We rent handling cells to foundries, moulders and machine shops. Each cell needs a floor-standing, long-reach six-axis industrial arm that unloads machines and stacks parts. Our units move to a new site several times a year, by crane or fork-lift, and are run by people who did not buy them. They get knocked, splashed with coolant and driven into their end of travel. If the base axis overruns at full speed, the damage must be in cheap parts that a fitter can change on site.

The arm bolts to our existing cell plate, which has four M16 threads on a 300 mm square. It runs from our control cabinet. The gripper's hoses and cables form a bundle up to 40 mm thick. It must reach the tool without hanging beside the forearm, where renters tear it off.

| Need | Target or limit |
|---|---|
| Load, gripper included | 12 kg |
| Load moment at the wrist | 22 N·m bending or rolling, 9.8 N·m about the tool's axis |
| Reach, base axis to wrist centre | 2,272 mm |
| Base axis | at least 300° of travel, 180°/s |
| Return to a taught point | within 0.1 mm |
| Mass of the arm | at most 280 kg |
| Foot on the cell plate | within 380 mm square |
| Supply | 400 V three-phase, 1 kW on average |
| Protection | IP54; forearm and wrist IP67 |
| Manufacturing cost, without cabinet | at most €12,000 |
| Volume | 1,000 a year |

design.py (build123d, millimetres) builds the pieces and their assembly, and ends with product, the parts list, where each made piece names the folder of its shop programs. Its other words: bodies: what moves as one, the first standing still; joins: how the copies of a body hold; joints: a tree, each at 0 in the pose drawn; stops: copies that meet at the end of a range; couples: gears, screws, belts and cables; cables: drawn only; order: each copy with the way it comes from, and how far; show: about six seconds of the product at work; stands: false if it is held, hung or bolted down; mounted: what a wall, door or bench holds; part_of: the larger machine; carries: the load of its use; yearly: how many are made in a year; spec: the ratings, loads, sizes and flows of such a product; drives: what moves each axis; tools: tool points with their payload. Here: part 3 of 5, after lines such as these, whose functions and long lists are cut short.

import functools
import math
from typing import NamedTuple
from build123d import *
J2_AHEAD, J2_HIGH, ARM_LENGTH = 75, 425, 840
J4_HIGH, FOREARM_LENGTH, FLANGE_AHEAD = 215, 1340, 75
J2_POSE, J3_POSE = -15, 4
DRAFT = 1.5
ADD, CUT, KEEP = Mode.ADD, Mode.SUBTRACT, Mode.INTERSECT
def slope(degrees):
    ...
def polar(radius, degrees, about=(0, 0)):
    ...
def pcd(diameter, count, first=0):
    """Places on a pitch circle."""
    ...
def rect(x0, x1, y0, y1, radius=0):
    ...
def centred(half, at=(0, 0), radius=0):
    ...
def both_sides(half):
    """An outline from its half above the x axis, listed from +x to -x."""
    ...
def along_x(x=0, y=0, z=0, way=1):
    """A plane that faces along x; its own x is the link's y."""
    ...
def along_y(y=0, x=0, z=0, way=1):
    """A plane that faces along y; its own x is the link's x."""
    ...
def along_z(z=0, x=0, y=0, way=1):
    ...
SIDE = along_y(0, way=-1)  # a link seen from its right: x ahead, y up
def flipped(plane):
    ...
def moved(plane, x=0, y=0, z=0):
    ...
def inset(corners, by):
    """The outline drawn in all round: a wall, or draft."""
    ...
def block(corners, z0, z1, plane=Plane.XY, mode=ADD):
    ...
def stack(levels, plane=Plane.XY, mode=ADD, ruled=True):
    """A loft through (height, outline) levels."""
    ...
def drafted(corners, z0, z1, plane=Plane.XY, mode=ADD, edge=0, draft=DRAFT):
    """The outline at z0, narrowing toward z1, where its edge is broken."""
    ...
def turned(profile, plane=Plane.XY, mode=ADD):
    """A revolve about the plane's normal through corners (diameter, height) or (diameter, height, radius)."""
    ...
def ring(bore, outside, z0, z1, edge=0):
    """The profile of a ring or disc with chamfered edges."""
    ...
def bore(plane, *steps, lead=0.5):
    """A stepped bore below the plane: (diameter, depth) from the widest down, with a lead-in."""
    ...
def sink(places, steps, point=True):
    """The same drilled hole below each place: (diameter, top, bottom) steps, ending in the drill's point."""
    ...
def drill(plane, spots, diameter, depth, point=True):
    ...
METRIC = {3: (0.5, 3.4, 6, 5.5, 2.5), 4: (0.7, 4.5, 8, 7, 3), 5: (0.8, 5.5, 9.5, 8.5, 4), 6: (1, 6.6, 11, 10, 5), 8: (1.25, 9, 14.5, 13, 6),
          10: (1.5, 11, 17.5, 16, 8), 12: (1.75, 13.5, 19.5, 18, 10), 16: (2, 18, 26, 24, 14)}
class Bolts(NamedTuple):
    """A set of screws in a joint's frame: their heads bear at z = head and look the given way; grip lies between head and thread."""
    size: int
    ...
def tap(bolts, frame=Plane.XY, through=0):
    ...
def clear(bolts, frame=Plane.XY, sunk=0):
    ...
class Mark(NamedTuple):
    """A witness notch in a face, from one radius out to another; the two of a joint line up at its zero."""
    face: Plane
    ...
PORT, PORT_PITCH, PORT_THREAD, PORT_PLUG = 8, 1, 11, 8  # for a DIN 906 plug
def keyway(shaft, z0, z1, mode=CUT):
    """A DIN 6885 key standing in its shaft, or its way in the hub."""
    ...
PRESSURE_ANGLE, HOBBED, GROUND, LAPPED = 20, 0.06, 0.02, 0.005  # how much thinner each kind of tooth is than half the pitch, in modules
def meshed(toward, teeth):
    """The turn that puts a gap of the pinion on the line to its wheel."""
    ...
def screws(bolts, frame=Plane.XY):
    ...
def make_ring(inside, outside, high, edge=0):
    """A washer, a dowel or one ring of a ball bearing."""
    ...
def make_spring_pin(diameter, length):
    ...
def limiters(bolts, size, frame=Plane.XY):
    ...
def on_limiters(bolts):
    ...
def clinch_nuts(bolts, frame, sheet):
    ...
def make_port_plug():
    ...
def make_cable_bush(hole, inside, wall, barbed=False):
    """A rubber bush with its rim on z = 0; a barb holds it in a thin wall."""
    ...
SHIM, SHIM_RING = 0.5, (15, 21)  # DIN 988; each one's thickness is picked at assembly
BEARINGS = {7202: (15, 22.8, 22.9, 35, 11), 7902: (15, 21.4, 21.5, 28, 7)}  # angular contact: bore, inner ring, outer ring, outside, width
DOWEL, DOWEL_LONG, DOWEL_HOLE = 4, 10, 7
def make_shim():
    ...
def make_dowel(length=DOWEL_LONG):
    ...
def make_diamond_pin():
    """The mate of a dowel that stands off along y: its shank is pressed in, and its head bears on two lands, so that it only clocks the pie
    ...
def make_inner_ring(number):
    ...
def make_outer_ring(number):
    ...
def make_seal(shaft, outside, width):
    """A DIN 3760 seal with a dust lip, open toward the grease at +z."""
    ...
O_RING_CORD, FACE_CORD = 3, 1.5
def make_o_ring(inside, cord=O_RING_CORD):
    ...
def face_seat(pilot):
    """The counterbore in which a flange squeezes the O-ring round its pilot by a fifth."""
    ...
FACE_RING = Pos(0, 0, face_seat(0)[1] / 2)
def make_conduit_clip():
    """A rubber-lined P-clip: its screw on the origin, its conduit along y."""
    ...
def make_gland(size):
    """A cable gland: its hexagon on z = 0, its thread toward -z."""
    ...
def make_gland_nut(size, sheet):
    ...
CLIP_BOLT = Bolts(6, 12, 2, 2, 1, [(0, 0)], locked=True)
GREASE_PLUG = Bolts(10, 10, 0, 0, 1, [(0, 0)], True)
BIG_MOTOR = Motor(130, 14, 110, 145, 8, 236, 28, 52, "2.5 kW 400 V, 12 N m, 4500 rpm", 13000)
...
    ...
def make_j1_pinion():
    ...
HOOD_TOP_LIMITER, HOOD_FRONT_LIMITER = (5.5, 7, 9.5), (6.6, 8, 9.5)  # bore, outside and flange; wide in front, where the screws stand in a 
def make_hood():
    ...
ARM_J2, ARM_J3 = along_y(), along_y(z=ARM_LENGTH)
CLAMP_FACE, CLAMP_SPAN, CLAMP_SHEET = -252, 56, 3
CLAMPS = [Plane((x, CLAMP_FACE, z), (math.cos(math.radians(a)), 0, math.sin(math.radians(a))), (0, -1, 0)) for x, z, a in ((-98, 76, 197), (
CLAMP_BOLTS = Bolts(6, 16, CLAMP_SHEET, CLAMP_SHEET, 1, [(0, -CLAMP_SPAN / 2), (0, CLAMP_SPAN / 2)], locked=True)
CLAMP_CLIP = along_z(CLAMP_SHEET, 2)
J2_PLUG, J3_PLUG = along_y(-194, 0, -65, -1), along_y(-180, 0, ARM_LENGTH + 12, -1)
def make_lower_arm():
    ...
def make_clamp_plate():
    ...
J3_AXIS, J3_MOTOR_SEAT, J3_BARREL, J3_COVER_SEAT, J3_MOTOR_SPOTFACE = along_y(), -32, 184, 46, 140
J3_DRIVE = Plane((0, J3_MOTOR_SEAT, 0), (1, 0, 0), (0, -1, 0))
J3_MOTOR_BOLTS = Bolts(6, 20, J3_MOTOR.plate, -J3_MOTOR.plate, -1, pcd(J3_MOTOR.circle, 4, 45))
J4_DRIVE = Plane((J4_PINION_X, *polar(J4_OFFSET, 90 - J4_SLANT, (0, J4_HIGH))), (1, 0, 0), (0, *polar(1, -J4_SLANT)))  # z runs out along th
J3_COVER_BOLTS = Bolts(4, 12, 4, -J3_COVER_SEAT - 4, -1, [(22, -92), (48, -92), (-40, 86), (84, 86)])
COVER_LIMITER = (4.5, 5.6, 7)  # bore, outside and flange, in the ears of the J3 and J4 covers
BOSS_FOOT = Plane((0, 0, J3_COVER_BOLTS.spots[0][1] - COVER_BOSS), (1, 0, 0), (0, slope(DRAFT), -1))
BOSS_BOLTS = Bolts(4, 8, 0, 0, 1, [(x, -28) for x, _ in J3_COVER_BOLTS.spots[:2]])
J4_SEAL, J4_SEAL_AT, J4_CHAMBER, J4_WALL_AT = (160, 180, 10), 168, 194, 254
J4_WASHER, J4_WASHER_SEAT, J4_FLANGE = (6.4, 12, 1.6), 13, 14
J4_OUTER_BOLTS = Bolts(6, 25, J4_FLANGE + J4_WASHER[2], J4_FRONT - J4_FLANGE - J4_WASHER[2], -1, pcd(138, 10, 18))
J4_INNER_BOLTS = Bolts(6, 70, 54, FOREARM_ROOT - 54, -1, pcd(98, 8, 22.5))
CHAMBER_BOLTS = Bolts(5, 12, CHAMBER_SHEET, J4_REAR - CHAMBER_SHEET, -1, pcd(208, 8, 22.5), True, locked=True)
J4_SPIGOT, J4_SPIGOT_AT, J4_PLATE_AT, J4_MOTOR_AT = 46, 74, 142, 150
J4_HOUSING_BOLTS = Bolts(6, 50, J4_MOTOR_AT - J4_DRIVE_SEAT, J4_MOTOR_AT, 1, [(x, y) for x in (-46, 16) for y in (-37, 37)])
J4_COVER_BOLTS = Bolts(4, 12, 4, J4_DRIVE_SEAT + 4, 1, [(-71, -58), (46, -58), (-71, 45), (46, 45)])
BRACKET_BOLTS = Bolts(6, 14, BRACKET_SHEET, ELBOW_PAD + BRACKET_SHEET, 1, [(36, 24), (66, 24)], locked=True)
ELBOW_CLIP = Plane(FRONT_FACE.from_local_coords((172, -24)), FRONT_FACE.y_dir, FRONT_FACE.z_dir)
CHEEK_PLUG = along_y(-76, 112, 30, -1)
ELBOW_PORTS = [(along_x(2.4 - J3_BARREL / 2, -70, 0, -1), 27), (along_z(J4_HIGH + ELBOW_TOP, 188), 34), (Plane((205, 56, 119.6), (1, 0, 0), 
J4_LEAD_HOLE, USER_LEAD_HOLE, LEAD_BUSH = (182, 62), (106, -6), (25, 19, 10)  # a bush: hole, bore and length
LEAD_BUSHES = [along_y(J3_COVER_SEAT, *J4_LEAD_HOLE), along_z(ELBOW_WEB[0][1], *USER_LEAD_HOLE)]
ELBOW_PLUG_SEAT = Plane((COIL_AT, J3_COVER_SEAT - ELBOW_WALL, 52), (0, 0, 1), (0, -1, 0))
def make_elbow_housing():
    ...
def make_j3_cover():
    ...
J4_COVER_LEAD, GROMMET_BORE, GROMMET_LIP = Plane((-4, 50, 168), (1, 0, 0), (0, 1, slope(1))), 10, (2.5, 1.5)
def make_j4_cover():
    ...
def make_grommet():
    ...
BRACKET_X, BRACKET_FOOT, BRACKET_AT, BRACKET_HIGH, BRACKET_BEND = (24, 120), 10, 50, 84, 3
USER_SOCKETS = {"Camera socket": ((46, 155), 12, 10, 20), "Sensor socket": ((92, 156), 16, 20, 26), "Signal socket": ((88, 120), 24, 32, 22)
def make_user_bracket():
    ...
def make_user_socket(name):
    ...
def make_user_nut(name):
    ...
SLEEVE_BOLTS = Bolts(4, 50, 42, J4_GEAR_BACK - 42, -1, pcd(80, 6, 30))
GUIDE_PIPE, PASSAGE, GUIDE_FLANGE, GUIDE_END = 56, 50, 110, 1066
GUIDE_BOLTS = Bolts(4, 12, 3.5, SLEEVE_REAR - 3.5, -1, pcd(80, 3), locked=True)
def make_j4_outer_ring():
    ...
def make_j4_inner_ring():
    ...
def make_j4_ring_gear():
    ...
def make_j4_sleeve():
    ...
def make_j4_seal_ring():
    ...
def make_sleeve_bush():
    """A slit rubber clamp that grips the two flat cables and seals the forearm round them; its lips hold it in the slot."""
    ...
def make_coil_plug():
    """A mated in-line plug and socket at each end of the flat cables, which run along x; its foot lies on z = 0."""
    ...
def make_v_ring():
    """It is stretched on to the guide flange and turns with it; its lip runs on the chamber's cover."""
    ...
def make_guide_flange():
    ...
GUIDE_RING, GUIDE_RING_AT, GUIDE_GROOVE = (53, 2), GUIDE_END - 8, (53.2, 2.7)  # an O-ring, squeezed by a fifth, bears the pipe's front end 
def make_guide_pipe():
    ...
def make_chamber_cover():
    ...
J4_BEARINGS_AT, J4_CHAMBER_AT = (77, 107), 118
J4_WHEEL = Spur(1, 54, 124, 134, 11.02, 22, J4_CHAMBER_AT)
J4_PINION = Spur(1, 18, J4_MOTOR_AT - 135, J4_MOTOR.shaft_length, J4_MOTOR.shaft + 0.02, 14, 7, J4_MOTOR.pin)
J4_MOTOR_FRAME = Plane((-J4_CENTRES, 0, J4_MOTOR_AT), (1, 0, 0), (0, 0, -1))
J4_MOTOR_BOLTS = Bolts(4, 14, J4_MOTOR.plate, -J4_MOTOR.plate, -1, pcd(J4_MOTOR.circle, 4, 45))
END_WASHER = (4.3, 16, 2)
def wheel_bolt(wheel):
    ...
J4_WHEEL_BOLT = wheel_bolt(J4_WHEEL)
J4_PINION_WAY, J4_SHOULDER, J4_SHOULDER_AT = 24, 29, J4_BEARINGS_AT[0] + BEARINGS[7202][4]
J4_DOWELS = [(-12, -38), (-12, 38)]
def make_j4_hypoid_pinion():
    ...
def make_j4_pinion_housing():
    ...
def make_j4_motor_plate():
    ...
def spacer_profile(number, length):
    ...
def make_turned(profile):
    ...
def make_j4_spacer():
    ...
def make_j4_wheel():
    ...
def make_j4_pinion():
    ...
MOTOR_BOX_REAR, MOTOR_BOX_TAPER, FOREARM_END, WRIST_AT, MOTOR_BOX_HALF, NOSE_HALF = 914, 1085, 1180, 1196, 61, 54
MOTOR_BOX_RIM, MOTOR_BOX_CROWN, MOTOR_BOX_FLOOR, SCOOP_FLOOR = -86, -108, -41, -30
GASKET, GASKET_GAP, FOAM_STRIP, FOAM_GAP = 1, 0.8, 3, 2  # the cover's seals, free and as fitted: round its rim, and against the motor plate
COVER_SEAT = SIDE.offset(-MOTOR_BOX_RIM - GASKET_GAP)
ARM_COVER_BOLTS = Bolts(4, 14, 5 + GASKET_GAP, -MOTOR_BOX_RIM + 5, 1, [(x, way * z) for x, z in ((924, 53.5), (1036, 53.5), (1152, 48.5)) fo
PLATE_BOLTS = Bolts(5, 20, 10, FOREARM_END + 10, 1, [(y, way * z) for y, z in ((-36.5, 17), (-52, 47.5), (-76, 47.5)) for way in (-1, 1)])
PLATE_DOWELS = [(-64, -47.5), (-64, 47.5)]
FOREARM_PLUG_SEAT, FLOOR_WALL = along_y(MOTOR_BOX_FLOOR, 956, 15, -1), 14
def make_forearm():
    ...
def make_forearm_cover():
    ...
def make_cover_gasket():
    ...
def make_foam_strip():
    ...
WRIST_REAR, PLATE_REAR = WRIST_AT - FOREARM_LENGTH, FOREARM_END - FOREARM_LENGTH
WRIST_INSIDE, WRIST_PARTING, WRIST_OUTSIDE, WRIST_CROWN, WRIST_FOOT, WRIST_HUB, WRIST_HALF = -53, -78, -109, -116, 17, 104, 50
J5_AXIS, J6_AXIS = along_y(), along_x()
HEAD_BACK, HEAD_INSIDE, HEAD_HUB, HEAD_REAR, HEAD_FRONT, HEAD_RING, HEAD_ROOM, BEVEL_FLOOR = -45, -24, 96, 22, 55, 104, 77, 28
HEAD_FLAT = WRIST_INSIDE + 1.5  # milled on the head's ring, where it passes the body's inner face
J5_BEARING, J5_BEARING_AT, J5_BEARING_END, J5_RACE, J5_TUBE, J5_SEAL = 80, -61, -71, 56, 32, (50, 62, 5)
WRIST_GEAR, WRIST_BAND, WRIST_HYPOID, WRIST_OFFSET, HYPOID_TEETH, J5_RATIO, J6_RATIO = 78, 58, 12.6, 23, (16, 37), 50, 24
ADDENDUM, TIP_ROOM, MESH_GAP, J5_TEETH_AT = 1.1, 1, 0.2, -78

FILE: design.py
J6_TEETH_AT = J5_TEETH_AT - (MESH_GAP + WRIST_HYPOID + 2 * ADDENDUM + TIP_ROOM)
J6_GEAR_END = J6_TEETH_AT - 7
WRIST_WHEEL = Spur(0.8, 38, 134, 142, J4_WHEEL.bore, 20, 130)  # along the hypoid pinions, toward the rear; its screw frees it, for the lock screw behind it
WRIST_WHEEL_BOLT = wheel_bolt(WRIST_WHEEL)
WRIST_PINION = Spur(0.8, 18, 17, WRIST_MOTOR.shaft_length, WRIST_MOTOR.shaft + 0.02, 12, 7, WRIST_MOTOR.pin)
WRIST_CENTRES, WRIST_MOTOR_Z = WRIST_WHEEL.module * (WRIST_WHEEL.teeth + WRIST_PINION.teeth) / 2, 20.5
WRIST_TILT = math.degrees(math.asin((WRIST_OFFSET - WRIST_MOTOR_Z) / WRIST_CENTRES))
WRIST_SHAFTS = [(J5_TEETH_AT - WRIST_HYPOID / 2 - MESH_GAP, WRIST_OFFSET), (J6_TEETH_AT + WRIST_HYPOID / 2 + MESH_GAP, -WRIST_OFFSET)]
WRIST_MOTORS = [polar(WRIST_CENTRES, -math.copysign(WRIST_TILT, z), (y, z)) for y, z in WRIST_SHAFTS]
WRIST_SHOULDER, SPUR_FLOOR, SPUR_ROOM, PINION_ROOM, SCREW_ROOM = 44, 130, 37, 19, (18, 4)

WRIST_BEARINGS_AT, WRIST_SHIM = (WRIST_SHOULDER + SHIM, 108), (25, 35)  # face to face: the shim sets the pinion's mesh, the lock screw the preload
LOCK_SCREW, LOCK_PITCH, LOCK_LONG, LOCK_THREAD, LOCK_BORE = 36, 1.5, 6, 8.5, 26
WRIST_MOTOR_BOLTS = Bolts(3, 12, WRIST_MOTOR.plate, PLATE_REAR - WRIST_MOTOR.plate, -1, [polar(WRIST_MOTOR.circle / 2, a * math.copysign(1, at[1]), at) for at in WRIST_MOTORS for a in (135, -45)])
WRIST_FRONT_BOLTS, DRIVER_WAY = Bolts(6, 30, WRIST_FOOT, WRIST_REAR + WRIST_FOOT, 1, [(-38, -47.5), (-38, 47.5)]), 8  # a straight driver reaches them through two notches in the head
WRIST_REAR_BOLTS = Bolts(5, 20, 10, WRIST_REAR - 10, -1, [(-101, z) for z in (-43, 0, 43)])
WRIST_DOWELS = [(-38, -32), (-38, 32)]
J5_WALL = WRIST_INSIDE - J5_BEARING_AT
J5_OUTER_BOLTS = Bolts(3, 14, 7.5, J5_BEARING_AT - 7.5, -1, pcd(70, 8, 22.5))
J5_INNER_BOLTS = Bolts(4, 20, 13, J5_BEARING_AT - 13, -1, pcd(41, 8, 22.5))
J5_DOWELS, J5_DOWEL_LONG, J5_DOWEL_HOLE = pcd(41, 2), 18, 4.6  # through the bearing's ring, between blind holes in ring gear and hub
HEAD_DOWEL = polar(42.5, 162.5)  # from hub to head
J5_HUB_BOLTS = Bolts(3, 12, 3.8, HEAD_BACK - 3.8, -1, [polar(42.5, a) for a in range(75, 300, 35)])
CAP_BOLTS = Bolts(3, 10, 3, -WRIST_OUTSIDE + 3, 1, [*(polar(45, a) for a in (-120, -60, 0, 60, 120)), (-52, -41), (-52, 41)])
OIL_PLUG = Bolts(6, 6, 0, -WRIST_CROWN - 2, 1, [(-60, 0)], True)
OIL_WAY, WRIST_PINION_WAY, OIL_DRAIN = (10, 6), (WRIST_SHIM[0], SPUR_FLOOR - 20), (along_z(1 - WRIST_HUB / 2, 0, -88, -1), 13)
WRIST_CAST_REAR, WRIST_GROOVE = WRIST_REAR - 3, (3, 1)
WRIST_FLANGE = rect(WRIST_CAST_REAR, WRIST_REAR + WRIST_FOOT + 3, -NOSE_HALF - 0.5, NOSE_HALF + 0.5)
BODY_MARK = Mark(along_y(WRIST_INSIDE), WRIST_HUB / 2 - 4, WRIST_HUB / 2, -90)
WRIST_SIDE = both_sides([(WRIST_HUB / 2, WRIST_HUB / 2, WRIST_HUB / 2 - 2), (WRIST_CAST_REAR, WRIST_HALF)])
WRIST_CAP = both_sides([(WRIST_HUB / 2 - 1.5, WRIST_HUB / 2 - 1.5, WRIST_HUB / 2 - 3), (-84, WRIST_HUB / 2 - 2.5, WRIST_HUB / 2 - 4)])
MOTOR_PLATE = rect(WRIST_OUTSIDE, SCOOP_FLOOR, -NOSE_HALF, NOSE_HALF, 4)


def make_wrist_motor_plate():
    with BuildPart() as part:
        block(MOTOR_PLATE, PLATE_REAR, WRIST_REAR, J6_AXIS)
        for at in WRIST_MOTORS:
            bore(flipped(moved(J6_AXIS, *at, PLATE_REAR)), face_seat(WRIST_MOTOR.pilot), (WRIST_MOTOR.pilot, PILOT_HIGH + 1), (PINION_ROOM, WRIST_REAR - PLATE_REAR), lead=0)
        tap(WRIST_MOTOR_BOLTS, J6_AXIS)
        clear(PLATE_BOLTS, J6_AXIS.offset(-FOREARM_LENGTH), 6)
        clear(WRIST_REAR_BOLTS, J6_AXIS, 6)
        tap(WRIST_FRONT_BOLTS, J6_AXIS, WRIST_REAR - PLATE_REAR)
        drill(J6_AXIS.offset(WRIST_REAR), WRIST_DOWELS, DOWEL, DOWEL_HOLE)
        drill(J6_AXIS.offset(WRIST_REAR), WRIST_SHAFTS, *SCREW_ROOM, False)
        drill(along_x(PLATE_REAR, way=-1), PLATE_DOWELS, DOWEL, DOWEL_HOLE)
    return part.part


@functools.cache
def wrist_skin():
    with BuildPart() as skin:
        stack([(-WRIST_INSIDE, inset(WRIST_SIDE, 0.7)), (-WRIST_PARTING, WRIST_SIDE), (-WRIST_OUTSIDE, inset(WRIST_SIDE, 0.7))], SIDE)
        for end in (WRIST_OUTSIDE, SCOOP_FLOOR):
            drafted(WRIST_FLANGE, -WRIST_PARTING, -end, SIDE, draft=1.1)
    return skin.part


@functools.cache
def make_wrist_body():
    rear = flipped(J6_AXIS)
    with BuildPart() as part:
        add(wrist_skin())
        block(rect(WRIST_CROWN, -20, -60, 60), WRIST_REAR - 5, WRIST_REAR, J6_AXIS, CUT)
        bore(SIDE.offset(-WRIST_OUTSIDE), (J5_BEARING, J5_BEARING_AT - WRIST_OUTSIDE), (J5_RACE + 1, WRIST_INSIDE - WRIST_OUTSIDE))
        bore(J5_AXIS.offset(WRIST_INSIDE), (J5_SEAL[1], J5_SEAL[2] + 1))
        block(rect(OIL_PLUG.spots[0][0] - OIL_WAY[0] / 2, -30, -OIL_WAY[0] / 2, OIL_WAY[0] / 2, OIL_WAY[0] / 2 - 0.01), -WRIST_OUTSIDE - OIL_WAY[1], -WRIST_OUTSIDE, SIDE, CUT)
        for (y, z), motor in zip(WRIST_SHAFTS, WRIST_MOTORS):
            block(SPUR_ROOM, WRIST_REAR, -SPUR_FLOOR, moved(J6_AXIS, y, z), CUT)
            block(PINION_ROOM, WRIST_REAR, -SPUR_FLOOR, moved(J6_AXIS, *motor), CUT)
            bore(moved(rear, y, -z, SPUR_FLOOR), (LOCK_SCREW, LOCK_THREAD), (BEARINGS[7202][3], SPUR_FLOOR - WRIST_SHOULDER), WRIST_PINION_WAY, lead=0)
        block(PORT, -OIL_DRAIN[1], 1, OIL_DRAIN[0], CUT)
        tap(J5_OUTER_BOLTS, J5_AXIS, J5_WALL)
        block(centred((WRIST_GROOVE[0] / 2, 60), (WRIST_FRONT_BOLTS.head, 0)), -WRIST_OUTSIDE - WRIST_GROOVE[1], -WRIST_OUTSIDE, SIDE, CUT)
        BODY_MARK.cut()
        tap(CAP_BOLTS, SIDE)
        tap(WRIST_REAR_BOLTS, J6_AXIS)
        block(rect(WRIST_INSIDE, -20, -60, 60), WRIST_FRONT_BOLTS.head, WRIST_FRONT_BOLTS.head + 5, J6_AXIS, CUT)
        clear(WRIST_FRONT_BOLTS, J6_AXIS)
        drill(rear.offset(-WRIST_REAR), [(y, -z) for y, z in WRIST_DOWELS], DOWEL, DOWEL_HOLE)
    return part.part


OIL_PLUG_SEAT = 12


@functools.cache
def wrist_cap_casting():
    with BuildPart() as part:
        stack([(-WRIST_OUTSIDE, WRIST_CAP), (-WRIST_OUTSIDE + 4, inset(WRIST_CAP, 0.2)), (-WRIST_CROWN, inset(WRIST_CAP, 7))], SIDE)
    return part.part


def make_wrist_cap():
    with BuildPart() as part:
        add(wrist_cap_casting())
        clear(CAP_BOLTS, SIDE, 6)
        sink(OIL_PLUG.places(SIDE), [(OIL_PLUG_SEAT, 3, 0), (OIL_PLUG.size, 0, -7)], False)
    return part.part


def make_wrist_hypoid_pinion():
    """The tips of its teeth pass through the front bearing."""
    (front, rear), (shank, *_, wide), seat, (toe, heel), end = WRIST_BEARINGS_AT, BEARINGS[7202], round(WRIST_WHEEL.bore), HYPOID_TEETH, WRIST_WHEEL.z1 - 0.5
    with BuildPart() as part:
        turned([(0, toe), (WRIST_HYPOID - 2, toe), (WRIST_HYPOID, toe + 1), (WRIST_HYPOID, heel), (shank, heel + 1.5), (shank, front + wide), (20, front + wide), (20, rear), (shank, rear),
                (shank, WRIST_WHEEL.hub_at), (seat, WRIST_WHEEL.hub_at), (seat, end - 0.5), (seat - 1, end), (0, end)])
        keyway(seat, WRIST_WHEEL.hub_at + 1, end - 0.5, ADD)
        tap(WRIST_WHEEL_BOLT)
    return part.part


@functools.cache
def make_lock_screw():
    nose, face = BEARINGS[7202][3] - 0.2, WRIST_BEARINGS_AT[1] + BEARINGS[7202][4]
    with BuildPart() as part:
        turned([(LOCK_BORE, face), (nose, face), (nose, SPUR_FLOOR - LOCK_LONG), (LOCK_SCREW, SPUR_FLOOR - LOCK_LONG), (LOCK_SCREW, SPUR_FLOOR), (LOCK_BORE, SPUR_FLOOR)])
        block(centred((16.5, 2)), SPUR_FLOOR - 2, SPUR_FLOOR, mode=CUT)
    return part.part


def make_wrist_wheel():
    return make_spur(WRIST_WHEEL)


def make_wrist_pinion():
    return make_spur(WRIST_PINION)


def roller_race(diameter, z0, z1):
    middle = (z0 + z1) / 2
    return [(diameter, z0), (diameter, middle - 2.5), (diameter + 5, middle), (diameter, middle + 2.5), (diameter, z1)]


def make_j5_outer_ring():
    with BuildPart() as part:
        turned([(J5_BEARING - 0.02, J5_BEARING_END), (J5_BEARING - 0.02, J5_BEARING_AT), *reversed(roller_race(J5_RACE + 0.1, J5_BEARING_END, J5_BEARING_AT))])
        clear(J5_OUTER_BOLTS, sunk=J5_OUTER_BOLTS.head - J5_BEARING_END)
    return part.part


def make_j5_inner_ring():
    with BuildPart() as part:
        turned([(J5_TUBE, J5_BEARING_END), *roller_race(J5_RACE, J5_BEARING_END, J5_BEARING_AT), (J5_TUBE, J5_BEARING_AT)])
        clear(J5_INNER_BOLTS)
        drill(along_z(J5_BEARING_AT), J5_DOWELS, DOWEL, J5_BEARING_AT - J5_BEARING_END, False)
    return part.part


def make_j5_ring_gear():
    web = J5_TEETH_AT + 1
    with BuildPart() as part:
        turned([(J5_TUBE, web), (WRIST_BAND - 2, web), (WRIST_BAND, J5_TEETH_AT), (WRIST_GEAR, J5_TEETH_AT), (WRIST_GEAR, J5_BEARING_END - 1), (J5_RACE - 2, J5_BEARING_END - 1), (J5_RACE - 2, J5_BEARING_END), (J5_TUBE, J5_BEARING_END)])
        clear(J5_INNER_BOLTS, sunk=J5_INNER_BOLTS.head - web)
        drill(along_z(J5_BEARING_END), J5_DOWELS, DOWEL, J5_DOWEL_HOLE, False)
    return part.part


# The cross shaft's bearings stand back to back: the shim behind the bevel gear sets its mesh, the one at the spacer the preload
J5_HUB_RIM, J5_HUB_END, CROSS_BEARINGS_AT = 94, -75, (-75, -50)
HUB_MARK = Mark(along_z(WRIST_INSIDE + 1, way=-1), J5_HUB_RIM / 2 - 2, J5_HUB_RIM / 2, 90)
J6_GEAR_WASHER = (6.4, 20, 3)
J6_GEAR_BOLT = Bolts(6, 16, J6_GEAR_WASHER[2] + 0.5, J6_GEAR_END - J6_GEAR_WASHER[2], -1, [(0, 0)], True)
CROSS_SPACER = spacer_profile(7902, CROSS_BEARINGS_AT[1] - CROSS_BEARINGS_AT[0] - BEARINGS[7902][4] - SHIM)
SERRATION_TEETH, SERRATION_TIP, SERRATION_ROOT = 17, 14.6, 13  # the J6 ring gear is pressed on to it, and has two M4 threads for a puller
SERRATION = [polar((SERRATION_ROOT if k % 2 else SERRATION_TIP) / 2, 180 * k / SERRATION_TEETH) for k in range(2 * SERRATION_TEETH)]
PULLER_HOLES = Bolts(4, 0, 0, -J6_GEAR_END, 1, pcd(36, 2))


def make_cross_spacer():
    return make_turned(CROSS_SPACER)


def j5_hub_profile():
    seat, wide, nose = BEARINGS[7902][3], BEARINGS[7902][4], HEAD_BACK + 2
    return [(seat + 0.6, J5_HUB_END), (J5_TUBE - 1, J5_HUB_END), (J5_TUBE - 0.02, J5_HUB_END + 0.5), (J5_TUBE - 0.02, J5_BEARING_AT), (J5_SEAL[0] - 2, J5_BEARING_AT), (J5_SEAL[0], J5_BEARING_AT + 1.5),
            (J5_SEAL[0], WRIST_INSIDE + 1), (J5_HUB_RIM, WRIST_INSIDE + 1), (J5_HUB_RIM, HEAD_BACK), (HEAD_ROOM - 0.06, HEAD_BACK), (HEAD_ROOM - 0.06, nose - 0.5), (HEAD_ROOM - 1, nose),
            (seat + 0.6, nose), (seat, nose - 0.3), (seat, CROSS_BEARINGS_AT[1]), (seat - 4, CROSS_BEARINGS_AT[1]), (seat - 4, J5_HUB_END + wide), (seat, J5_HUB_END + wide), (seat, J5_HUB_END + 0.3)]


def make_j5_hub():
    with BuildPart() as part:  # the seal's track is hardened, then plunge-ground with both pilots
        turned(j5_hub_profile())
        tap(J5_INNER_BOLTS)
        clear(J5_HUB_BOLTS, sunk=J5_HUB_BOLTS.head - WRIST_INSIDE - 1)
        drill(along_z(J5_BEARING_AT, way=-1), J5_DOWELS, DOWEL, J5_DOWEL_HOLE)
        drill(along_z(HEAD_BACK), [HEAD_DOWEL], DOWEL, HEAD_BACK - WRIST_INSIDE - 1, False)
        HUB_MARK.cut()
    return part.part


BEVEL_MODULE, BEVEL_TEETH, BEVEL_FACE = 2, 36, 8
J6_BEARING, J6_BEARING_AT, J6_BEARING_END, J6_RACE, J6_BORE, J6_SEAL, J6_CAP_END = 98, 50, 61, 75, 58, (72, 82, 5), 70
J6_OUTER_BOLTS = Bolts(3, 25, 16, J6_BEARING_AT + 16, 1, pcd(91, 6, 30))
J6_INNER_BOLTS = Bolts(3, 25, 20 + SHIM, J6_BEARING_AT + 20, 1, pcd(64, 6, 30))
CAP_MARK, FLANGE_MARK = Mark(along_z(J6_CAP_END), J6_SEAL[1] / 2 + 2, J6_SEAL[1] / 2 + 7, 180), Mark(along_z(FLANGE_AHEAD), J6_SEAL[0] / 2 - 1, J6_SEAL[0] / 2 + 1, 180)
TOOL_HOLES, TOOL_DOWEL, TOOL_DOWEL_HOLE = Bolts(4, 7, 0, FLANGE_AHEAD, 1, pcd(62, 6)), polar(31, 15), (3, 6)  # a 50 bore leaves no room for an ISO 9409 pattern: tools take an adapter
LINER, HEAD_SEAT, BEVEL_SEAT, BEVEL_SHOULDER = 53, HEAD_HUB + 2, 72, -CROSS_BEARINGS_AT[1] - BEARINGS[7902][4] - SHIM


def bevel_teeth():
    """Straight mitre teeth about z with spherical involute flanks, the cones' apex on the origin; gives the root cone's two corners."""
    pitch = math.radians(45)
    cone, base = BEVEL_MODULE * BEVEL_TEETH / 2 / math.sin(pitch), math.asin(math.sin(pitch) * math.cos(math.radians(PRESSURE_ANGLE)))
    involute = lambda lean: math.acos(math.cos(lean) / math.cos(base)) / math.sin(base) - math.acos(math.tan(base) / math.tan(lean))

    def point(lean, turn):
        way = Vector(math.sin(lean) * math.cos(turn), math.sin(lean) * math.sin(turn), math.cos(lean))
        return way * (cone / way.dot(Vector(math.sin(pitch), 0, math.cos(pitch))))

    leans = [pitch + math.atan(high * BEVEL_MODULE / cone) for high in (-1.25, -0.8, -0.4, 0, 0.5, 1)]
    side = [(lean, (math.pi / 2 - LAPPED) / BEVEL_TEETH + involute(pitch) - involute(lean)) for lean in leans]
    side = [(leans[0] - 0.6 / cone, side[0][1]), *side]
    heel = [point(lean, -half) for lean, half in side] + [point(lean, half) for lean, half in reversed(side)]
    toe = 1 - BEVEL_FACE / cone
    tooth = Solid.make_loft([Wire.make_polygon(heel), Wire.make_polygon([p * toe for p in heel])], True)
    add([tooth.rotate(Axis.Z, 360 * k / BEVEL_TEETH) for k in range(BEVEL_TEETH)])
    root = point(leans[0], 0)
    return (2 * root.X * toe * 0.99, root.Z * toe * 0.99), (2 * root.X * 1.01, root.Z * 1.01)


def make_cross_bevel():
    shank, neck = BEARINGS[7902][0], -J5_HUB_END - 0.5
    with BuildPart() as part:
        toe, heel = bevel_teeth()
        turned([(0, 35), (toe[0] - 8, 35), toe, heel, (heel[0] - 6, 41.5), (SHIM_RING[1], 41.5), (SHIM_RING[1], BEVEL_SHOULDER), (shank, BEVEL_SHOULDER), (shank, neck), (0, neck)])
        block(SERRATION, neck, -J6_GEAR_END - 0.5)
        tap(J6_GEAR_BOLT, flipped(Plane.XY))
    return part.part


def make_j6_ring_gear():
    hub, web = -J5_HUB_END, -J6_TEETH_AT + 2
    with BuildPart() as part:
        turned([(0, hub), (SHIM_RING[1], hub), (SHIM_RING[1], hub + 1), (24, hub + 3), (24, web), (WRIST_BAND - 2, web), (WRIST_BAND, -J6_TEETH_AT), (WRIST_GEAR, -J6_TEETH_AT), (WRIST_GEAR, -J6_GEAR_END), (0, -J6_GEAR_END)])
        block(SERRATION, hub, -J6_GEAR_END, mode=CUT)
        tap(PULLER_HOLES, through=-J6_GEAR_END - web)
    return part.part


def make_output_bevel():
    back = J6_BEARING_AT - SHIM
    with BuildPart() as part:
        toe, heel = bevel_teeth()
        turned([(LINER + 1, toe[1] + 1.5), toe, heel, (heel[0], 41), (BEVEL_SEAT, 43), (BEVEL_SEAT, back), (J6_BORE - 0.02, back), (J6_BORE - 0.02, INNER_SEAL_AT), (LINER + 1, INNER_SEAL_AT)])
        tap(J6_INNER_BOLTS)
    return part.part


def make_bevel_shim():
    with BuildPart() as part:  # it sets the output bevel's mounting distance
        turned(ring(J6_BORE + 0.3, BEVEL_SEAT, 0, SHIM))
        drill(along_z(SHIM), J6_INNER_BOLTS.spots, METRIC[3][1], SHIM, False)
    return part.part


def make_j6_outer_ring():
    with BuildPart() as part:
        turned([(J6_BEARING - 0.02, J6_BEARING_AT), (J6_BEARING - 0.02, J6_BEARING_END), *reversed(roller_race(J6_RACE + 2.1, J6_BEARING_AT, J6_BEARING_END))])
        clear(J6_OUTER_BOLTS)
    return part.part


def make_j6_inner_ring():
    with BuildPart() as part:
        turned([(J6_BORE, J6_BEARING_AT), (J6_RACE, J6_BEARING_AT), *roller_race(J6_RACE + 2, J6_BEARING_AT + 1, J6_BEARING_END - 1), (J6_RACE, J6_BEARING_END), (J6_BORE, J6_BEARING_END)])
        clear(J6_INNER_BOLTS)
    return part.part


@functools.cache
def head_skin():
    roof = lambda at, lean: [(at, 0), (at + lean * 60 * slope(DRAFT), 60), (at - lean * 9, 60), (at - lean * 9, -60), (at + lean * 60 * slope(DRAFT), -60)]
    with BuildPart() as hub:
        turned([(0, -HEAD_INSIDE - 1), (HEAD_HUB - 10, -HEAD_INSIDE - 1), (HEAD_HUB, -HEAD_INSIDE + 4), (HEAD_HUB, -HEAD_BACK), (0, -HEAD_BACK)], SIDE)
        block(roof(HEAD_INSIDE + 0.5, -1), -60, 60, J6_AXIS, CUT)
    with BuildPart() as skin:
        turned([(0, HEAD_REAR - 1), (HEAD_RING - 20, HEAD_REAR - 1), (HEAD_RING, HEAD_REAR + 9), (HEAD_RING, HEAD_FRONT), (0, HEAD_FRONT)], J6_AXIS)
        block(roof(HEAD_REAR - 0.5, 1), -60, 60, SIDE, CUT)
        add(hub.part)
    return skin.part


@functools.cache
def make_wrist_head():
    with BuildPart() as part:
        add(head_skin())
        block(HEAD_SEAT, -HEAD_BACK, 60, SIDE, CUT)
        block(centred((HEAD_RING, HEAD_RING)), -HEAD_FLAT, 60, SIDE, CUT)
        bore(SIDE.offset(-HEAD_BACK), (HEAD_ROOM, -HEAD_BACK - BEVEL_FLOOR), lead=0)
        bore(J6_AXIS.offset(HEAD_FRONT), (J6_BEARING, HEAD_FRONT - J6_BEARING_AT), (HEAD_ROOM, HEAD_FRONT - BEVEL_FLOOR), (LINER, HEAD_FRONT - HEAD_REAR + 8))
        tap(J5_HUB_BOLTS, J5_AXIS)
        tap(J6_OUTER_BOLTS, J6_AXIS)
        drill(SIDE.offset(-HEAD_BACK), [(HEAD_DOWEL[0], -HEAD_DOWEL[1])], DOWEL, DOWEL_HOLE)
        drill(J6_AXIS.offset(HEAD_HUB / 2), WRIST_FRONT_BOLTS.spots, DRIVER_WAY, HEAD_HUB, False)
    return part.part


def j6_cap_profile():
    rear, seal = HEAD_FRONT + 0.2, J6_SEAL[1]
    return [(J6_BEARING + 1, rear), (HEAD_RING, rear), (HEAD_RING, J6_CAP_END - 2), (HEAD_RING - 4, J6_CAP_END), (seal + 1, J6_CAP_END), (seal, J6_CAP_END - 0.5), (seal, J6_CAP_END - 6), (J6_RACE + 3, J6_CAP_END - 6),
            (J6_RACE + 3, J6_BEARING_END), (J6_BEARING, J6_BEARING_END), (J6_BEARING, rear + 0.5)]


def make_j6_cap():
    with BuildPart() as part:
        turned(j6_cap_profile())
        clear(J6_OUTER_BOLTS, sunk=J6_CAP_END - J6_OUTER_BOLTS.head)
        CAP_MARK.cut()
    return part.part


# The hardened and ground sleeve is pressed into the head with retaining compound. A lip seal between the output bevel and the flange runs on it and keeps the oil out of the passage.
INNER_SEAL, INNER_SEAL_AT, SLEEVE_END, SLEEVE_PRESS, SLEEVE_COLLAR = (LINER, J6_BORE, 3.6), J6_BEARING_AT + 4, J6_BEARING_END - 1, 0.06, 1.2
WEAR_SLEEVE = [(PASSAGE + 1, HEAD_REAR), (LINER - 0.5, HEAD_REAR), (LINER + SLEEVE_PRESS, HEAD_REAR + 0.8), (LINER + SLEEVE_PRESS, BEVEL_FLOOR), (LINER + 2, BEVEL_FLOOR), (LINER + 2, BEVEL_FLOOR + SLEEVE_COLLAR),
               (LINER, BEVEL_FLOOR + SLEEVE_COLLAR), (LINER, SLEEVE_END - 1.5), (LINER - 1, SLEEVE_END), (PASSAGE, SLEEVE_END), (PASSAGE, HEAD_REAR + 1)]


def make_wear_sleeve():
    return make_turned(WEAR_SLEEVE)


def tool_flange_profile():
    outside, spigot, nose, recess = J6_SEAL[0], J6_BORE - 0.02, INNER_SEAL_AT + INNER_SEAL[2] + 0.2, SLEEVE_END + 0.5
    return [(LINER + 1, nose), (spigot - 1, nose), (spigot, nose + 0.5), (spigot, J6_BEARING_END), (outside - 2, J6_BEARING_END), (outside, J6_BEARING_END + 2),
            (outside, FLANGE_AHEAD - 0.5), (outside - 1, FLANGE_AHEAD), (PASSAGE + 2, FLANGE_AHEAD), (PASSAGE, FLANGE_AHEAD - 1), (PASSAGE, recess), (LINER + 1, recess)]


def make_tool_flange():
    with BuildPart() as part:  # the seal's track is hardened, then plunge-ground with the spigot
        turned(tool_flange_profile())
        clear(J6_INNER_BOLTS, sunk=FLANGE_AHEAD - J6_INNER_BOLTS.head)
        tap(TOOL_HOLES)
        drill(along_z(FLANGE_AHEAD), [TOOL_DOWEL], *TOOL_DOWEL_HOLE)
        FLANGE_MARK.cut()
    return part.part


ARM = Pos(J2_AHEAD, 0, J2_HIGH) * Rot(0, J2_POSE, 0)
ELBOW = ARM * Pos(0, 0, ARM_LENGTH) * Rot(0, J3_POSE, 0)
FOREARM = ELBOW * Pos(0, 0, J4_HIGH)
WRIST = FOREARM * Pos(FOREARM_LENGTH, 0, 0)
BOX, PANEL = BOX_FRAME.location, BOX_FRAME.offset(BOX_DEEP).location
J1_INPUT = Rot(0, 0, J1_MOTOR_ANGLE)
J1_MOTOR = J1_DRIVE.location * Rot(0, 0, -90)
J2, J2_MOTOR, J2_OUTPUT = J2_AXIS.location, J2_DRIVE.location, ARM * ARM_J2.location
J3, J3_MOTOR_AT, J3_OUTPUT = ELBOW * J3_AXIS.location, ELBOW * J3_DRIVE.location, ARM * ARM_J3.location
J4, J4_UNIT = FOREARM * along_x().location, ELBOW * J4_DRIVE.location
J4_MOTOR_PLACE = J4_UNIT * J4_MOTOR_FRAME.location
J5, J6, CROSS_SHAFT = WRIST * J5_AXIS.location, WRIST * J6_AXIS.location, WRIST * SIDE.location * meshed(0, BEVEL_TEETH)
J5_PINION, J6_PINION = (WRIST * along_x(0, y, z, -1).location * Rot(0, 0, math.copysign(WRIST_TILT, z)) for y, z in WRIST_SHAFTS)
J5_MOTOR, J6_MOTOR = (WRIST * along_x(PLATE_REAR, y, z).location * Rot(0, 0, 180) for y, z in WRIST_MOTORS)
J4_ROTOR = J4_MOTOR_PLACE * meshed(0, J4_PINION.teeth)
J5_ROTOR, J6_ROTOR = (place * meshed(way * WRIST_TILT, WRIST_PINION.teeth) for place, way in ((J5_MOTOR, -1), (J6_MOTOR, 1)))
CLIPS = [TURRET_CLIP.location, *(ARM * clamp.location * CLAMP_CLIP.location for clamp in CLAMPS), ELBOW * ELBOW_CLIP.location, LEAD_CLIP.location]
GROMMET_AT = J4_UNIT * J4_COVER_LEAD.location
POWER_PLUGS, ENCODER_PLUGS = ([motor * along_x(*BIG_MOTOR.sockets()[number]).location * Rot(0, 0, turn) for motor in (J1_MOTOR, J2_MOTOR)] for number, turn in ((0, 90), (1, 0)))
COIL_PLUGS = [ELBOW * ELBOW_PLUG_SEAT.location, FOREARM * FOREARM_PLUG_SEAT.location]
PORTS = [J1_OUTLET.location, J2_OUTLET[0].location, *(ELBOW * plane.location for plane, _ in ELBOW_PORTS), WRIST * OIL_DRAIN[0].location, BASE_PORT[0].location]
USER_PLACES = {name: ELBOW * along_y(BRACKET_AT, *spot).location for name, (spot, *_) in USER_SOCKETS.items()}

if __name__ == "__main__":
    assembly = Compound(children=[
        Location() * make_base(),  # Base-1
        *screws(FLOOR_BOLTS),  # Floor bolt
        *[place * make_ring(17, 30, 3) for place in FLOOR_BOLTS.places(down=3)],  # Floor washer
        *screws(STOP_BOLT),  # Stop bolt
        BOX * make_connector_box(),  # Connector box-1
        BOX * make_box_frame(),  # Box frame-1
        *clinch_nuts(PANEL_BOLTS, BOX_FRAME, BOX_SHEET),  # Frame nut
        BOX * Pos(0, 0, BOX_RIM + (BOX_GASKET_GAP - BOX_GASKET) / 2) * make_box_gasket(),  # Box gasket-1
        *[place * make_gland(40) for place in gland_places("Conduit gland")],  # Conduit gland
        *[place * make_gland(20) for place in gland_places("Power gland")],  # Power gland
        *[place * make_gland(12) for place in gland_places("Encoder gland")],  # Encoder gland
        *[place * make_gland_nut(40, BOX_SHEET) for place in gland_places("Conduit gland")],  # Conduit gland nut
        *[place * make_gland_nut(20, BOX_SHEET) for place in gland_places("Power gland")],  # Power gland nut
        *[place * make_gland_nut(12, BOX_SHEET) for place in gland_places("Encoder gland")],  # Encoder gland nut
        *screws(BOX_BOLTS, BOX_FRAME),  # Box screw
        BOX * make_connector_panel(),  # Connector panel-1
        *screws(PANEL_BOLTS, BOX_FRAME),  # Panel screw
        *[BOX * screw for screw in screws(EARTH_BOLT, BOX_SIDE)],  # Earth screw
        BOX * EARTH_TAG * make_earth_tag(),  # Earth tag-1
        BOX * EARTH_TAG * Pos(0, 0, TAG_SHEET) * make_earth_nut(),  # Earth nut-1
        *[nut for bolts in PANEL_NUTS for nut in clinch_nuts(bolts, BOX_FRAME, BOX_SHEET)],  # Panel nut
        PANEL * Pos(*SOCKETS[0]) * make_base_socket(),  # Power connector-1
        PANEL * Pos(*SOCKETS[1]) * make_base_socket(),  # Signal connector-1

        *screws(SOCKET_BOLTS, BOX_FRAME),  # Connector screw
        PANEL * Pos(*BATTERY_AT) * make_battery_case(),  # Battery case-1
        *[PANEL * Pos(*BATTERY_AT) * Pos(*spot, 4 - CELL_LONG) * make_ring(0, CELL, CELL_LONG, 0.5) for spot in CELL_SPOTS],  # Cell
        PANEL * Pos(*BATTERY_AT) * make_battery_lid(),  # Battery lid-1
        *screws(BATTERY_BOLTS, BOX_FRAME),  # Battery screw
        PANEL * Pos(*AIR_AT) * make_panel_fitting(AIR_HOLE, BOX_SHEET, 14, 14, 6),  # Air inlet-1
        PANEL * Pos(*AIR_AT) * make_panel_nut(AIR_HOLE, BOX_SHEET),  # Air inlet nut-1
        Location() * make_j1_pipe(),  # J1 pipe-1
        Pos(0, 0, J1_REDUCER.carrier_bolts.head) * FACE_RING * make_o_ring(PIPE_PILOT, FACE_CORD),  # J1 pipe O-ring-1
        *screws(J1_PIPE_BOLTS),  # J1 pipe screw
        Location() * make_reducer_carrier(J1_REDUCER),  # J1 reducer carrier-1
        *screws(J1_REDUCER.carrier_bolts),  # J1 carrier screw

        Location() * make_turret(),  # Turret-1
        Location() * make_stop_dog(),  # Stop dog-1
        *screws(DOG_BOLTS),  # Dog screw
        PLATE_SEAT.location * make_turret_plate(),  # Turret plate-1
        *screws(TURRET_PLATE_BOLTS, PLATE_SEAT),  # Turret plate screw
        Location() * make_lead_bracket(),  # Lead bracket-1
        *clinch_nuts(CLIP_BOLT, LEAD_CLIP, LEAD_SHEET),  # Lead bracket nut
        *screws(LEAD_BOLTS),  # Lead bracket screw
        Location() * make_reducer_case(J1_REDUCER),  # J1 reducer case-1
        Pos(0, 0, J1_REDUCER.seat_at + GROOVE_AT) * make_o_ring(J1_REDUCER.spigot - 5),  # J1 O-ring-1
        *screws(J1_REDUCER.case_bolts),  # J1 case screw
        J1_INPUT * make_reducer_input(J1_REDUCER, J1_INPUT_TOP),  # J1 reducer input-1
        J1_INPUT * make_j1_gear(),  # J1 gear-1
        *[J1_INPUT * screw for screw in screws(J1_GEAR_BOLTS)],  # J1 gear screw
        along_z(GEAR_CEILING + J1_SEAL[2] + 1, way=-1).location * make_seal(*J1_SEAL),  # J1 seal-1
        J1_MOTOR * make_motor_stator(BIG_MOTOR),  # J1 motor stator-1
        J1_MOTOR * make_motor_brake(BIG_MOTOR),  # J1 motor brake-1
        J1_MOTOR * make_motor_encoder(BIG_MOTOR),  # J1 motor encoder-1
        J1_MOTOR * FACE_RING * make_o_ring(BIG_MOTOR.pilot, FACE_CORD),  # J1 motor O-ring-1
        J1_MOTOR * meshed(0, J1_PINION_TEETH) * make_motor_rotor(BIG_MOTOR),  # J1 motor rotor-1
        J1_MOTOR * meshed(0, J1_PINION_TEETH) * make_j1_pinion(),  # J1 pinion-1
        J1_MOTOR * Pos(0, 0, J1_PINION_END) * make_ring(*J1_WASHER),  # J1 pinion washer-1
        *[J1_MOTOR * screw for screw in screws(J1_END_BOLT)],  # J1 pinion screw
        *screws(J1_MOTOR_BOLTS, J1_DRIVE),  # J1 motor screw
        J2 * make_reducer_case(J2_REDUCER),  # J2 reducer case-1
        J2 * Pos(0, 0, J2_REDUCER.seat_at + GROOVE_AT) * make_o_ring(J2_REDUCER.spigot - 5),  # J2 O-ring-1
        *screws(J2_REDUCER.case_bolts, J2_AXIS),  # J2 case screw
        J2 * Rot(0, 0, -90) * make_reducer_input(J2_REDUCER, J2_MOTOR_SEAT - 8, BIG_MOTOR),  # J2 reducer input-1
        J2_MOTOR * make_motor_stator(BIG_MOTOR),  # J2 motor stator-1
        J2_MOTOR * make_motor_brake(BIG_MOTOR),  # J2 motor brake-1
        J2_MOTOR * make_motor_encoder(BIG_MOTOR),  # J2 motor encoder-1
        J2_MOTOR * FACE_RING * make_o_ring(BIG_MOTOR.pilot, FACE_CORD),  # J2 motor O-ring-1
        J2_MOTOR * make_motor_rotor(BIG_MOTOR),  # J2 motor rotor-1
        *screws(J2_MOTOR_BOLTS, J2_DRIVE),  # J2 motor screw
        *[place * make_angled_plug(BIG_MOTOR.socket_sizes[0]) for place in POWER_PLUGS],  # Power plug
        *[place * make_angled_plug(BIG_MOTOR.socket_sizes[1]) for place in ENCODER_PLUGS],  # Encoder plug
        Location() * make_hood(),  # Hood-1
        *limiters(HOOD_TOP_BOLTS, HOOD_TOP_LIMITER),  # Hood top sleeve
        *limiters(HOOD_FRONT_BOLTS, HOOD_FRONT_LIMITER, FRONT_WALL),  # Hood front sleeve
        *screws(on_limiters(HOOD_TOP_BOLTS)),  # Hood top screw
        *screws(on_limiters(HOOD_FRONT_BOLTS), FRONT_WALL),  # Hood front screw
        *[place * make_conduit_clip() for place in CLIPS],  # Conduit clip
        *[place * screw for place in CLIPS for screw in screws(CLIP_BOLT)],  # Clip screw
        *[link * screw for link, plug in ((Location(), J1_PLUG), (ARM, J2_PLUG), (ARM, J3_PLUG)) for screw in screws(GREASE_PLUG, plug)],  # Grease plug
        *[place * make_port_plug() for place in PORTS],  # Port plug

        ARM * make_lower_arm(),  # Lower arm-1
        J2_OUTPUT * make_reducer_carrier(J2_REDUCER),  # J2 reducer carrier-1
        *[J2_OUTPUT * screw for screw in screws(J2_REDUCER.carrier_bolts)],  # J2 carrier screw
        J3_OUTPUT * make_reducer_carrier(J3_REDUCER),  # J3 reducer carrier-1
        *[J3_OUTPUT * screw for screw in screws(J3_REDUCER.carrier_bolts)],  # J3 carrier screw
        *[ARM * clamp.location * make_clamp_plate() for clamp in CLAMPS],  # Clamp plate
        *[ARM * clamp.location * nut for clamp in CLAMPS for nut in clinch_nuts(CLIP_BOLT, CLAMP_CLIP, CLAMP_SHEET)],  # Clamp nut
        *[ARM * screw for clamp in CLAMPS for screw in screws(CLAMP_BOLTS, clamp)],  # Clamp screw

        ELBOW * make_elbow_housing(),  # Elbow housing-1
        *[ELBOW * screw for screw in screws(GREASE_PLUG, CHEEK_PLUG)],  # Blanking screw
        *[ELBOW * screw for screw in screws(BOSS_BOLTS, BOSS_FOOT)],  # Boss screw
        *[ELBOW * plane.location * make_cable_bush(*LEAD_BUSH) for plane in LEAD_BUSHES],  # Lead bush
        J3 * make_reducer_case(J3_REDUCER),  # J3 reducer case-1
        J3 * Pos(0, 0, J3_REDUCER.seat_at + GROOVE_AT) * make_o_ring(J3_REDUCER.spigot - 5),  # J3 O-ring-1
        *[J3 * screw for screw in screws(J3_REDUCER.case_bolts)],  # J3 case screw
        J3 * make_reducer_input(J3_REDUCER, J3_MOTOR_SEAT - 8, J3_MOTOR),  # J3 reducer input-1
        J3_MOTOR_AT * make_motor_stator(J3_MOTOR),  # J3 motor stator-1
        J3_MOTOR_AT * make_motor_brake(J3_MOTOR),  # J3 motor brake-1
        J3_MOTOR_AT * make_motor_encoder(J3_MOTOR),  # J3 motor encoder-1
        J3_MOTOR_AT * FACE_RING * make_o_ring(J3_MOTOR.pilot, FACE_CORD),  # J3 motor O-ring-1
        J3_MOTOR_AT * make_motor_rotor(J3_MOTOR),  # J3 motor rotor-1
        *[J3_MOTOR_AT * screw for screw in screws(J3_MOTOR_BOLTS)],  # J3 motor screw
        ELBOW * make_j3_cover(),  # J3 cover-1
        *[ELBOW * limiter for limiter in limiters(J3_COVER_BOLTS, COVER_LIMITER, SIDE)],  # J3 cover sleeve
        *[ELBOW * screw for screw in screws(on_limiters(J3_COVER_BOLTS), SIDE)],  # J3 cover screw
        ELBOW * make_user_bracket(),  # User bracket-1
        *[ELBOW * screw for screw in screws(BRACKET_BOLTS)],  # Bracket screw
        USER_PLACES["Camera socket"] * make_user_socket("Camera socket"),  # Camera socket-1
        USER_PLACES["Sensor socket"] * make_user_socket("Sensor socket"),  # Sensor socket-1
        USER_PLACES["Signal socket"] * make_user_socket("Signal socket"),  # Signal socket-1
        USER_PLACES["Air outlet"] * make_user_socket("Air outlet"),  # Air outlet-1
        USER_PLACES["Camera socket"] * make_user_nut("Camera socket"),  # Camera socket nut-1
        USER_PLACES["Sensor socket"] * make_user_nut("Sensor socket"),  # Sensor socket nut-1
        USER_PLACES["Signal socket"] * make_user_nut("Signal socket"),  # Signal socket nut-1
        USER_PLACES["Air outlet"] * make_user_nut("Air outlet"),  # Air outlet nut-1
        J4 * make_j4_outer_ring(),  # J4 bearing outer ring-1
        *[J4 * screw for screw in screws(J4_OUTER_BOLTS)],  # J4 bearing screw
        *[J4 * place * make_ring(*J4_WASHER) for place in J4_OUTER_BOLTS.places(down=J4_WASHER[2])],  # J4 bearing washer
        J4 * Pos(0, 0, J4_SEAL_AT) * make_seal(*J4_SEAL),  # J4 seal-1
        J4 * make_chamber_cover(),  # Chamber cover-1
        *[J4 * screw for screw in screws(CHAMBER_BOLTS)],  # Chamber screw
        J4_UNIT * make_j4_pinion_housing(),  # J4 pinion housing-1
        *[J4_UNIT * Pos(0, 0, z - SHIM) * make_shim() for z in J4_BEARINGS_AT],  # J4 shim
        *[J4_UNIT * Pos(0, 0, z) * make_outer_ring(7202) for z in J4_BEARINGS_AT],  # J4 pinion bearing outer
        *[J4_UNIT * Pos(0, 0, z) * make_inner_ring(7202) for z in J4_BEARINGS_AT],  # J4 pinion bearing inner
        J4_UNIT * make_j4_hypoid_pinion(),  # J4 hypoid pinion-1
        J4_UNIT * Pos(0, 0, J4_SHOULDER_AT) * make_j4_spacer(),  # J4 spacer-1
        J4_UNIT * make_j4_wheel(),  # J4 wheel-1
        J4_UNIT * Pos(0, 0, J4_WHEEL.z1) * make_ring(*END_WASHER),  # J4 wheel washer-1
        *[J4_UNIT * screw for screw in screws(J4_WHEEL_BOLT)],  # J4 wheel screw
        J4_UNIT * make_j4_motor_plate(),  # J4 motor plate-1
        J4_UNIT * Pos(*J4_DOWELS[0], J4_PLATE_AT - DOWEL_LONG / 2) * make_dowel(),  # J4 dowel-1
        J4_UNIT * Pos(*J4_DOWELS[1], J4_PLATE_AT - DOWEL_LONG / 2) * make_diamond_pin(),  # J4 diamond pin-1
        *[J4_UNIT * screw for screw in screws(J4_HOUSING_BOLTS)],  # J4 housing screw
        J4_MOTOR_PLACE * make_motor_stator(J4_MOTOR),  # J4 motor stator-1
        J4_MOTOR_PLACE * make_motor_brake(J4_MOTOR),  # J4 motor brake-1
        J4_MOTOR_PLACE * make_motor_encoder(J4_MOTOR),  # J4 motor encoder-1
        J4_MOTOR_PLACE * FACE_RING * make_o_ring(J4_MOTOR.pilot, FACE_CORD),  # J4 motor O-ring-1
        J4_ROTOR * make_motor_rotor(J4_MOTOR),  # J4 motor rotor-1
        J4_ROTOR * make_j4_pinion(),  # J4 pinion-1
        J4_ROTOR * CROSS_PIN.location * make_spring_pin(J4_PINION.pin, J4_PINION.hub),  # J4 pinion pin-1
        *[J4_MOTOR_PLACE * screw for screw in screws(J4_MOTOR_BOLTS)],  # J4 motor screw
        J4_UNIT * make_j4_cover(),  # J4 cover-1
        *[J4_UNIT * limiter for limiter in limiters(J4_COVER_BOLTS, COVER_LIMITER)],  # J4 cover sleeve
        J4_UNIT * make_grommet(),  # Grommet-1
        *[J4_UNIT * screw for screw in screws(on_limiters(J4_COVER_BOLTS))],  # J4 cover screw

        FOREARM * make_forearm(),  # Forearm-1
        J4 * make_j4_inner_ring(),  # J4 bearing inner ring-1
        J4 * make_j4_ring_gear(),  # J4 ring gear-1
        *[J4 * screw for screw in screws(J4_INNER_BOLTS)],  # J4 gear screw
        J4 * make_j4_sleeve(),  # J4 sleeve-1
        J4 * make_j4_seal_ring(),  # J4 seal ring-1
        J4 * make_sleeve_bush(),  # Sleeve bush-1
        *[place * make_coil_plug() for place in COIL_PLUGS],  # Coil plug
        *[J4 * screw for screw in screws(SLEEVE_BOLTS)],  # Sleeve screw
        J4 * make_guide_pipe(),  # Guide pipe-1
        J4 * Pos(0, 0, GUIDE_RING_AT) * make_o_ring(*GUIDE_RING),  # Guide O-ring-1
        J4 * make_guide_flange(),  # Guide flange-1
        J4 * make_v_ring(),  # V-ring-1
        *[J4 * screw for screw in screws(GUIDE_BOLTS)],  # Guide screw
        FOREARM * make_forearm_cover(),  # Forearm cover-1
        FOREARM * COVER_SEAT.offset((GASKET_GAP - GASKET) / 2).location * make_cover_gasket(),  # Cover gasket-1
        FOREARM * make_foam_strip(),  # Foam strip-1
        *[FOREARM * screw for screw in screws(ARM_COVER_BOLTS, SIDE)],  # Forearm cover screw
        WRIST * make_wrist_motor_plate(),  # Wrist motor plate-1
        *[J4 * screw for screw in screws(PLATE_BOLTS)],  # Motor plate screw
        J6 * Pos(*PLATE_DOWELS[0], PLATE_REAR - DOWEL_LONG / 2) * make_dowel(),  # Plate dowel-1
        J6 * Pos(*PLATE_DOWELS[1], PLATE_REAR - DOWEL_LONG / 2) * make_diamond_pin(),  # Plate diamond pin-1
        J5_MOTOR * make_motor_stator(WRIST_MOTOR),  # J5 motor stator-1
        J5_MOTOR * make_motor_brake(WRIST_MOTOR),  # J5 motor brake-1
        J5_MOTOR * make_motor_encoder(WRIST_MOTOR),  # J5 motor encoder-1
        J5_MOTOR * FACE_RING * make_o_ring(WRIST_MOTOR.pilot, FACE_CORD),  # J5 motor O-ring-1
        J5_ROTOR * make_motor_rotor(WRIST_MOTOR),  # J5 motor rotor-1
        J6_MOTOR * make_motor_stator(WRIST_MOTOR),  # J6 motor stator-1
        J6_MOTOR * make_motor_brake(WRIST_MOTOR),  # J6 motor brake-1
        J6_MOTOR * make_motor_encoder(WRIST_MOTOR),  # J6 motor encoder-1
        J6_MOTOR * FACE_RING * make_o_ring(WRIST_MOTOR.pilot, FACE_CORD),  # J6 motor O-ring-1
        J6_ROTOR * make_motor_rotor(WRIST_MOTOR),  # J6 motor rotor-1
        *[rotor * make_wrist_pinion() for rotor in (J5_ROTOR, J6_ROTOR)],  # Wrist pinion
        *[rotor * CROSS_PIN.location * make_spring_pin(WRIST_PINION.pin, WRIST_PINION.hub) for rotor in (J5_ROTOR, J6_ROTOR)],  # Wrist pinion pin
        *[J6 * screw for screw in screws(WRIST_MOTOR_BOLTS)],  # Wrist motor screw
        WRIST * make_wrist_body(),  # Wrist body-1
        J6 * Pos(*WRIST_DOWELS[0], WRIST_REAR - DOWEL_LONG / 2) * make_dowel(),  # Wrist dowel-1
        J6 * Pos(*WRIST_DOWELS[1], WRIST_REAR - DOWEL_LONG / 2) * make_diamond_pin(),  # Wrist diamond pin-1
        *[J6 * screw for screw in screws(WRIST_FRONT_BOLTS)],  # Wrist front screw
        *[J6 * screw for screw in screws(WRIST_REAR_BOLTS)],  # Wrist rear screw
        J5_PINION * make_wrist_hypoid_pinion(),  # J5 hypoid pinion-1
        J6_PINION * make_wrist_hypoid_pinion(),  # J6 hypoid pinion-1
        *[shaft * Pos(0, 0, z) * make_outer_ring(7202) for shaft in (J5_PINION, J6_PINION) for z in WRIST_BEARINGS_AT],  # Wrist bearing outer
        *[shaft * Pos(0, 0, z) * make_inner_ring(7202) for shaft in (J5_PINION, J6_PINION) for z in WRIST_BEARINGS_AT],  # Wrist bearing inner
        *[shaft * Pos(0, 0, WRIST_SHOULDER) * make_ring(WRIST_SHIM[0], WRIST_SHIM[1] - 0.1, SHIM) for shaft in (J5_PINION, J6_PINION)],  # Wrist shim
        *[shaft * make_lock_screw() for shaft in (J5_PINION, J6_PINION)],  # Lock screw
        *[shaft * make_wrist_wheel() for shaft in (J5_PINION, J6_PINION)],  # Wrist wheel
        *[shaft * Pos(0, 0, WRIST_WHEEL.z1) * make_ring(*END_WASHER) for shaft in (J5_PINION, J6_PINION)],  # Wrist wheel washer
        *[shaft * screw for shaft in (J5_PINION, J6_PINION) for screw in screws(WRIST_WHEEL_BOLT)],  # Wrist wheel screw
        J5 * make_j5_outer_ring(),  # J5 bearing outer ring-1
        *[J5 * screw for screw in screws(J5_OUTER_BOLTS)],  # J5 bearing screw
        WRIST * SIDE.offset(1 - WRIST_INSIDE).location * make_seal(*J5_SEAL),  # J5 seal-1
        WRIST * make_wrist_cap(),  # Wrist cap-1
        *[WRIST * screw for screw in screws(CAP_BOLTS, SIDE)],  # Wrist cap screw
        *[WRIST * screw for screw in screws(OIL_PLUG, SIDE)],  # Oil plug

        WRIST * make_wrist_head(),  # Wrist head-1
        J5 * make_j5_hub(),  # J5 hub-1
        *[J5 * screw for screw in screws(J5_HUB_BOLTS)],  # J5 hub screw
        J5 * Pos(*HEAD_DOWEL, HEAD_BACK - DOWEL_LONG / 2) * make_dowel(),  # Head dowel-1
        J5 * make_j5_inner_ring(),  # J5 bearing inner ring-1
        J5 * make_j5_ring_gear(),  # J5 ring gear-1
        *[J5 * screw for screw in screws(J5_INNER_BOLTS)],  # J5 gear screw
        *[J5 * Pos(*spot, (J5_BEARING_AT + J5_BEARING_END - J5_DOWEL_LONG) / 2) * make_dowel(J5_DOWEL_LONG) for spot in J5_DOWELS],  # J5 dowel
        *[J5 * Pos(0, 0, z) * make_outer_ring(7902) for z in CROSS_BEARINGS_AT],  # Cross bearing outer
        *[J5 * Pos(0, 0, z) * make_inner_ring(7902) for z in CROSS_BEARINGS_AT],  # Cross bearing inner
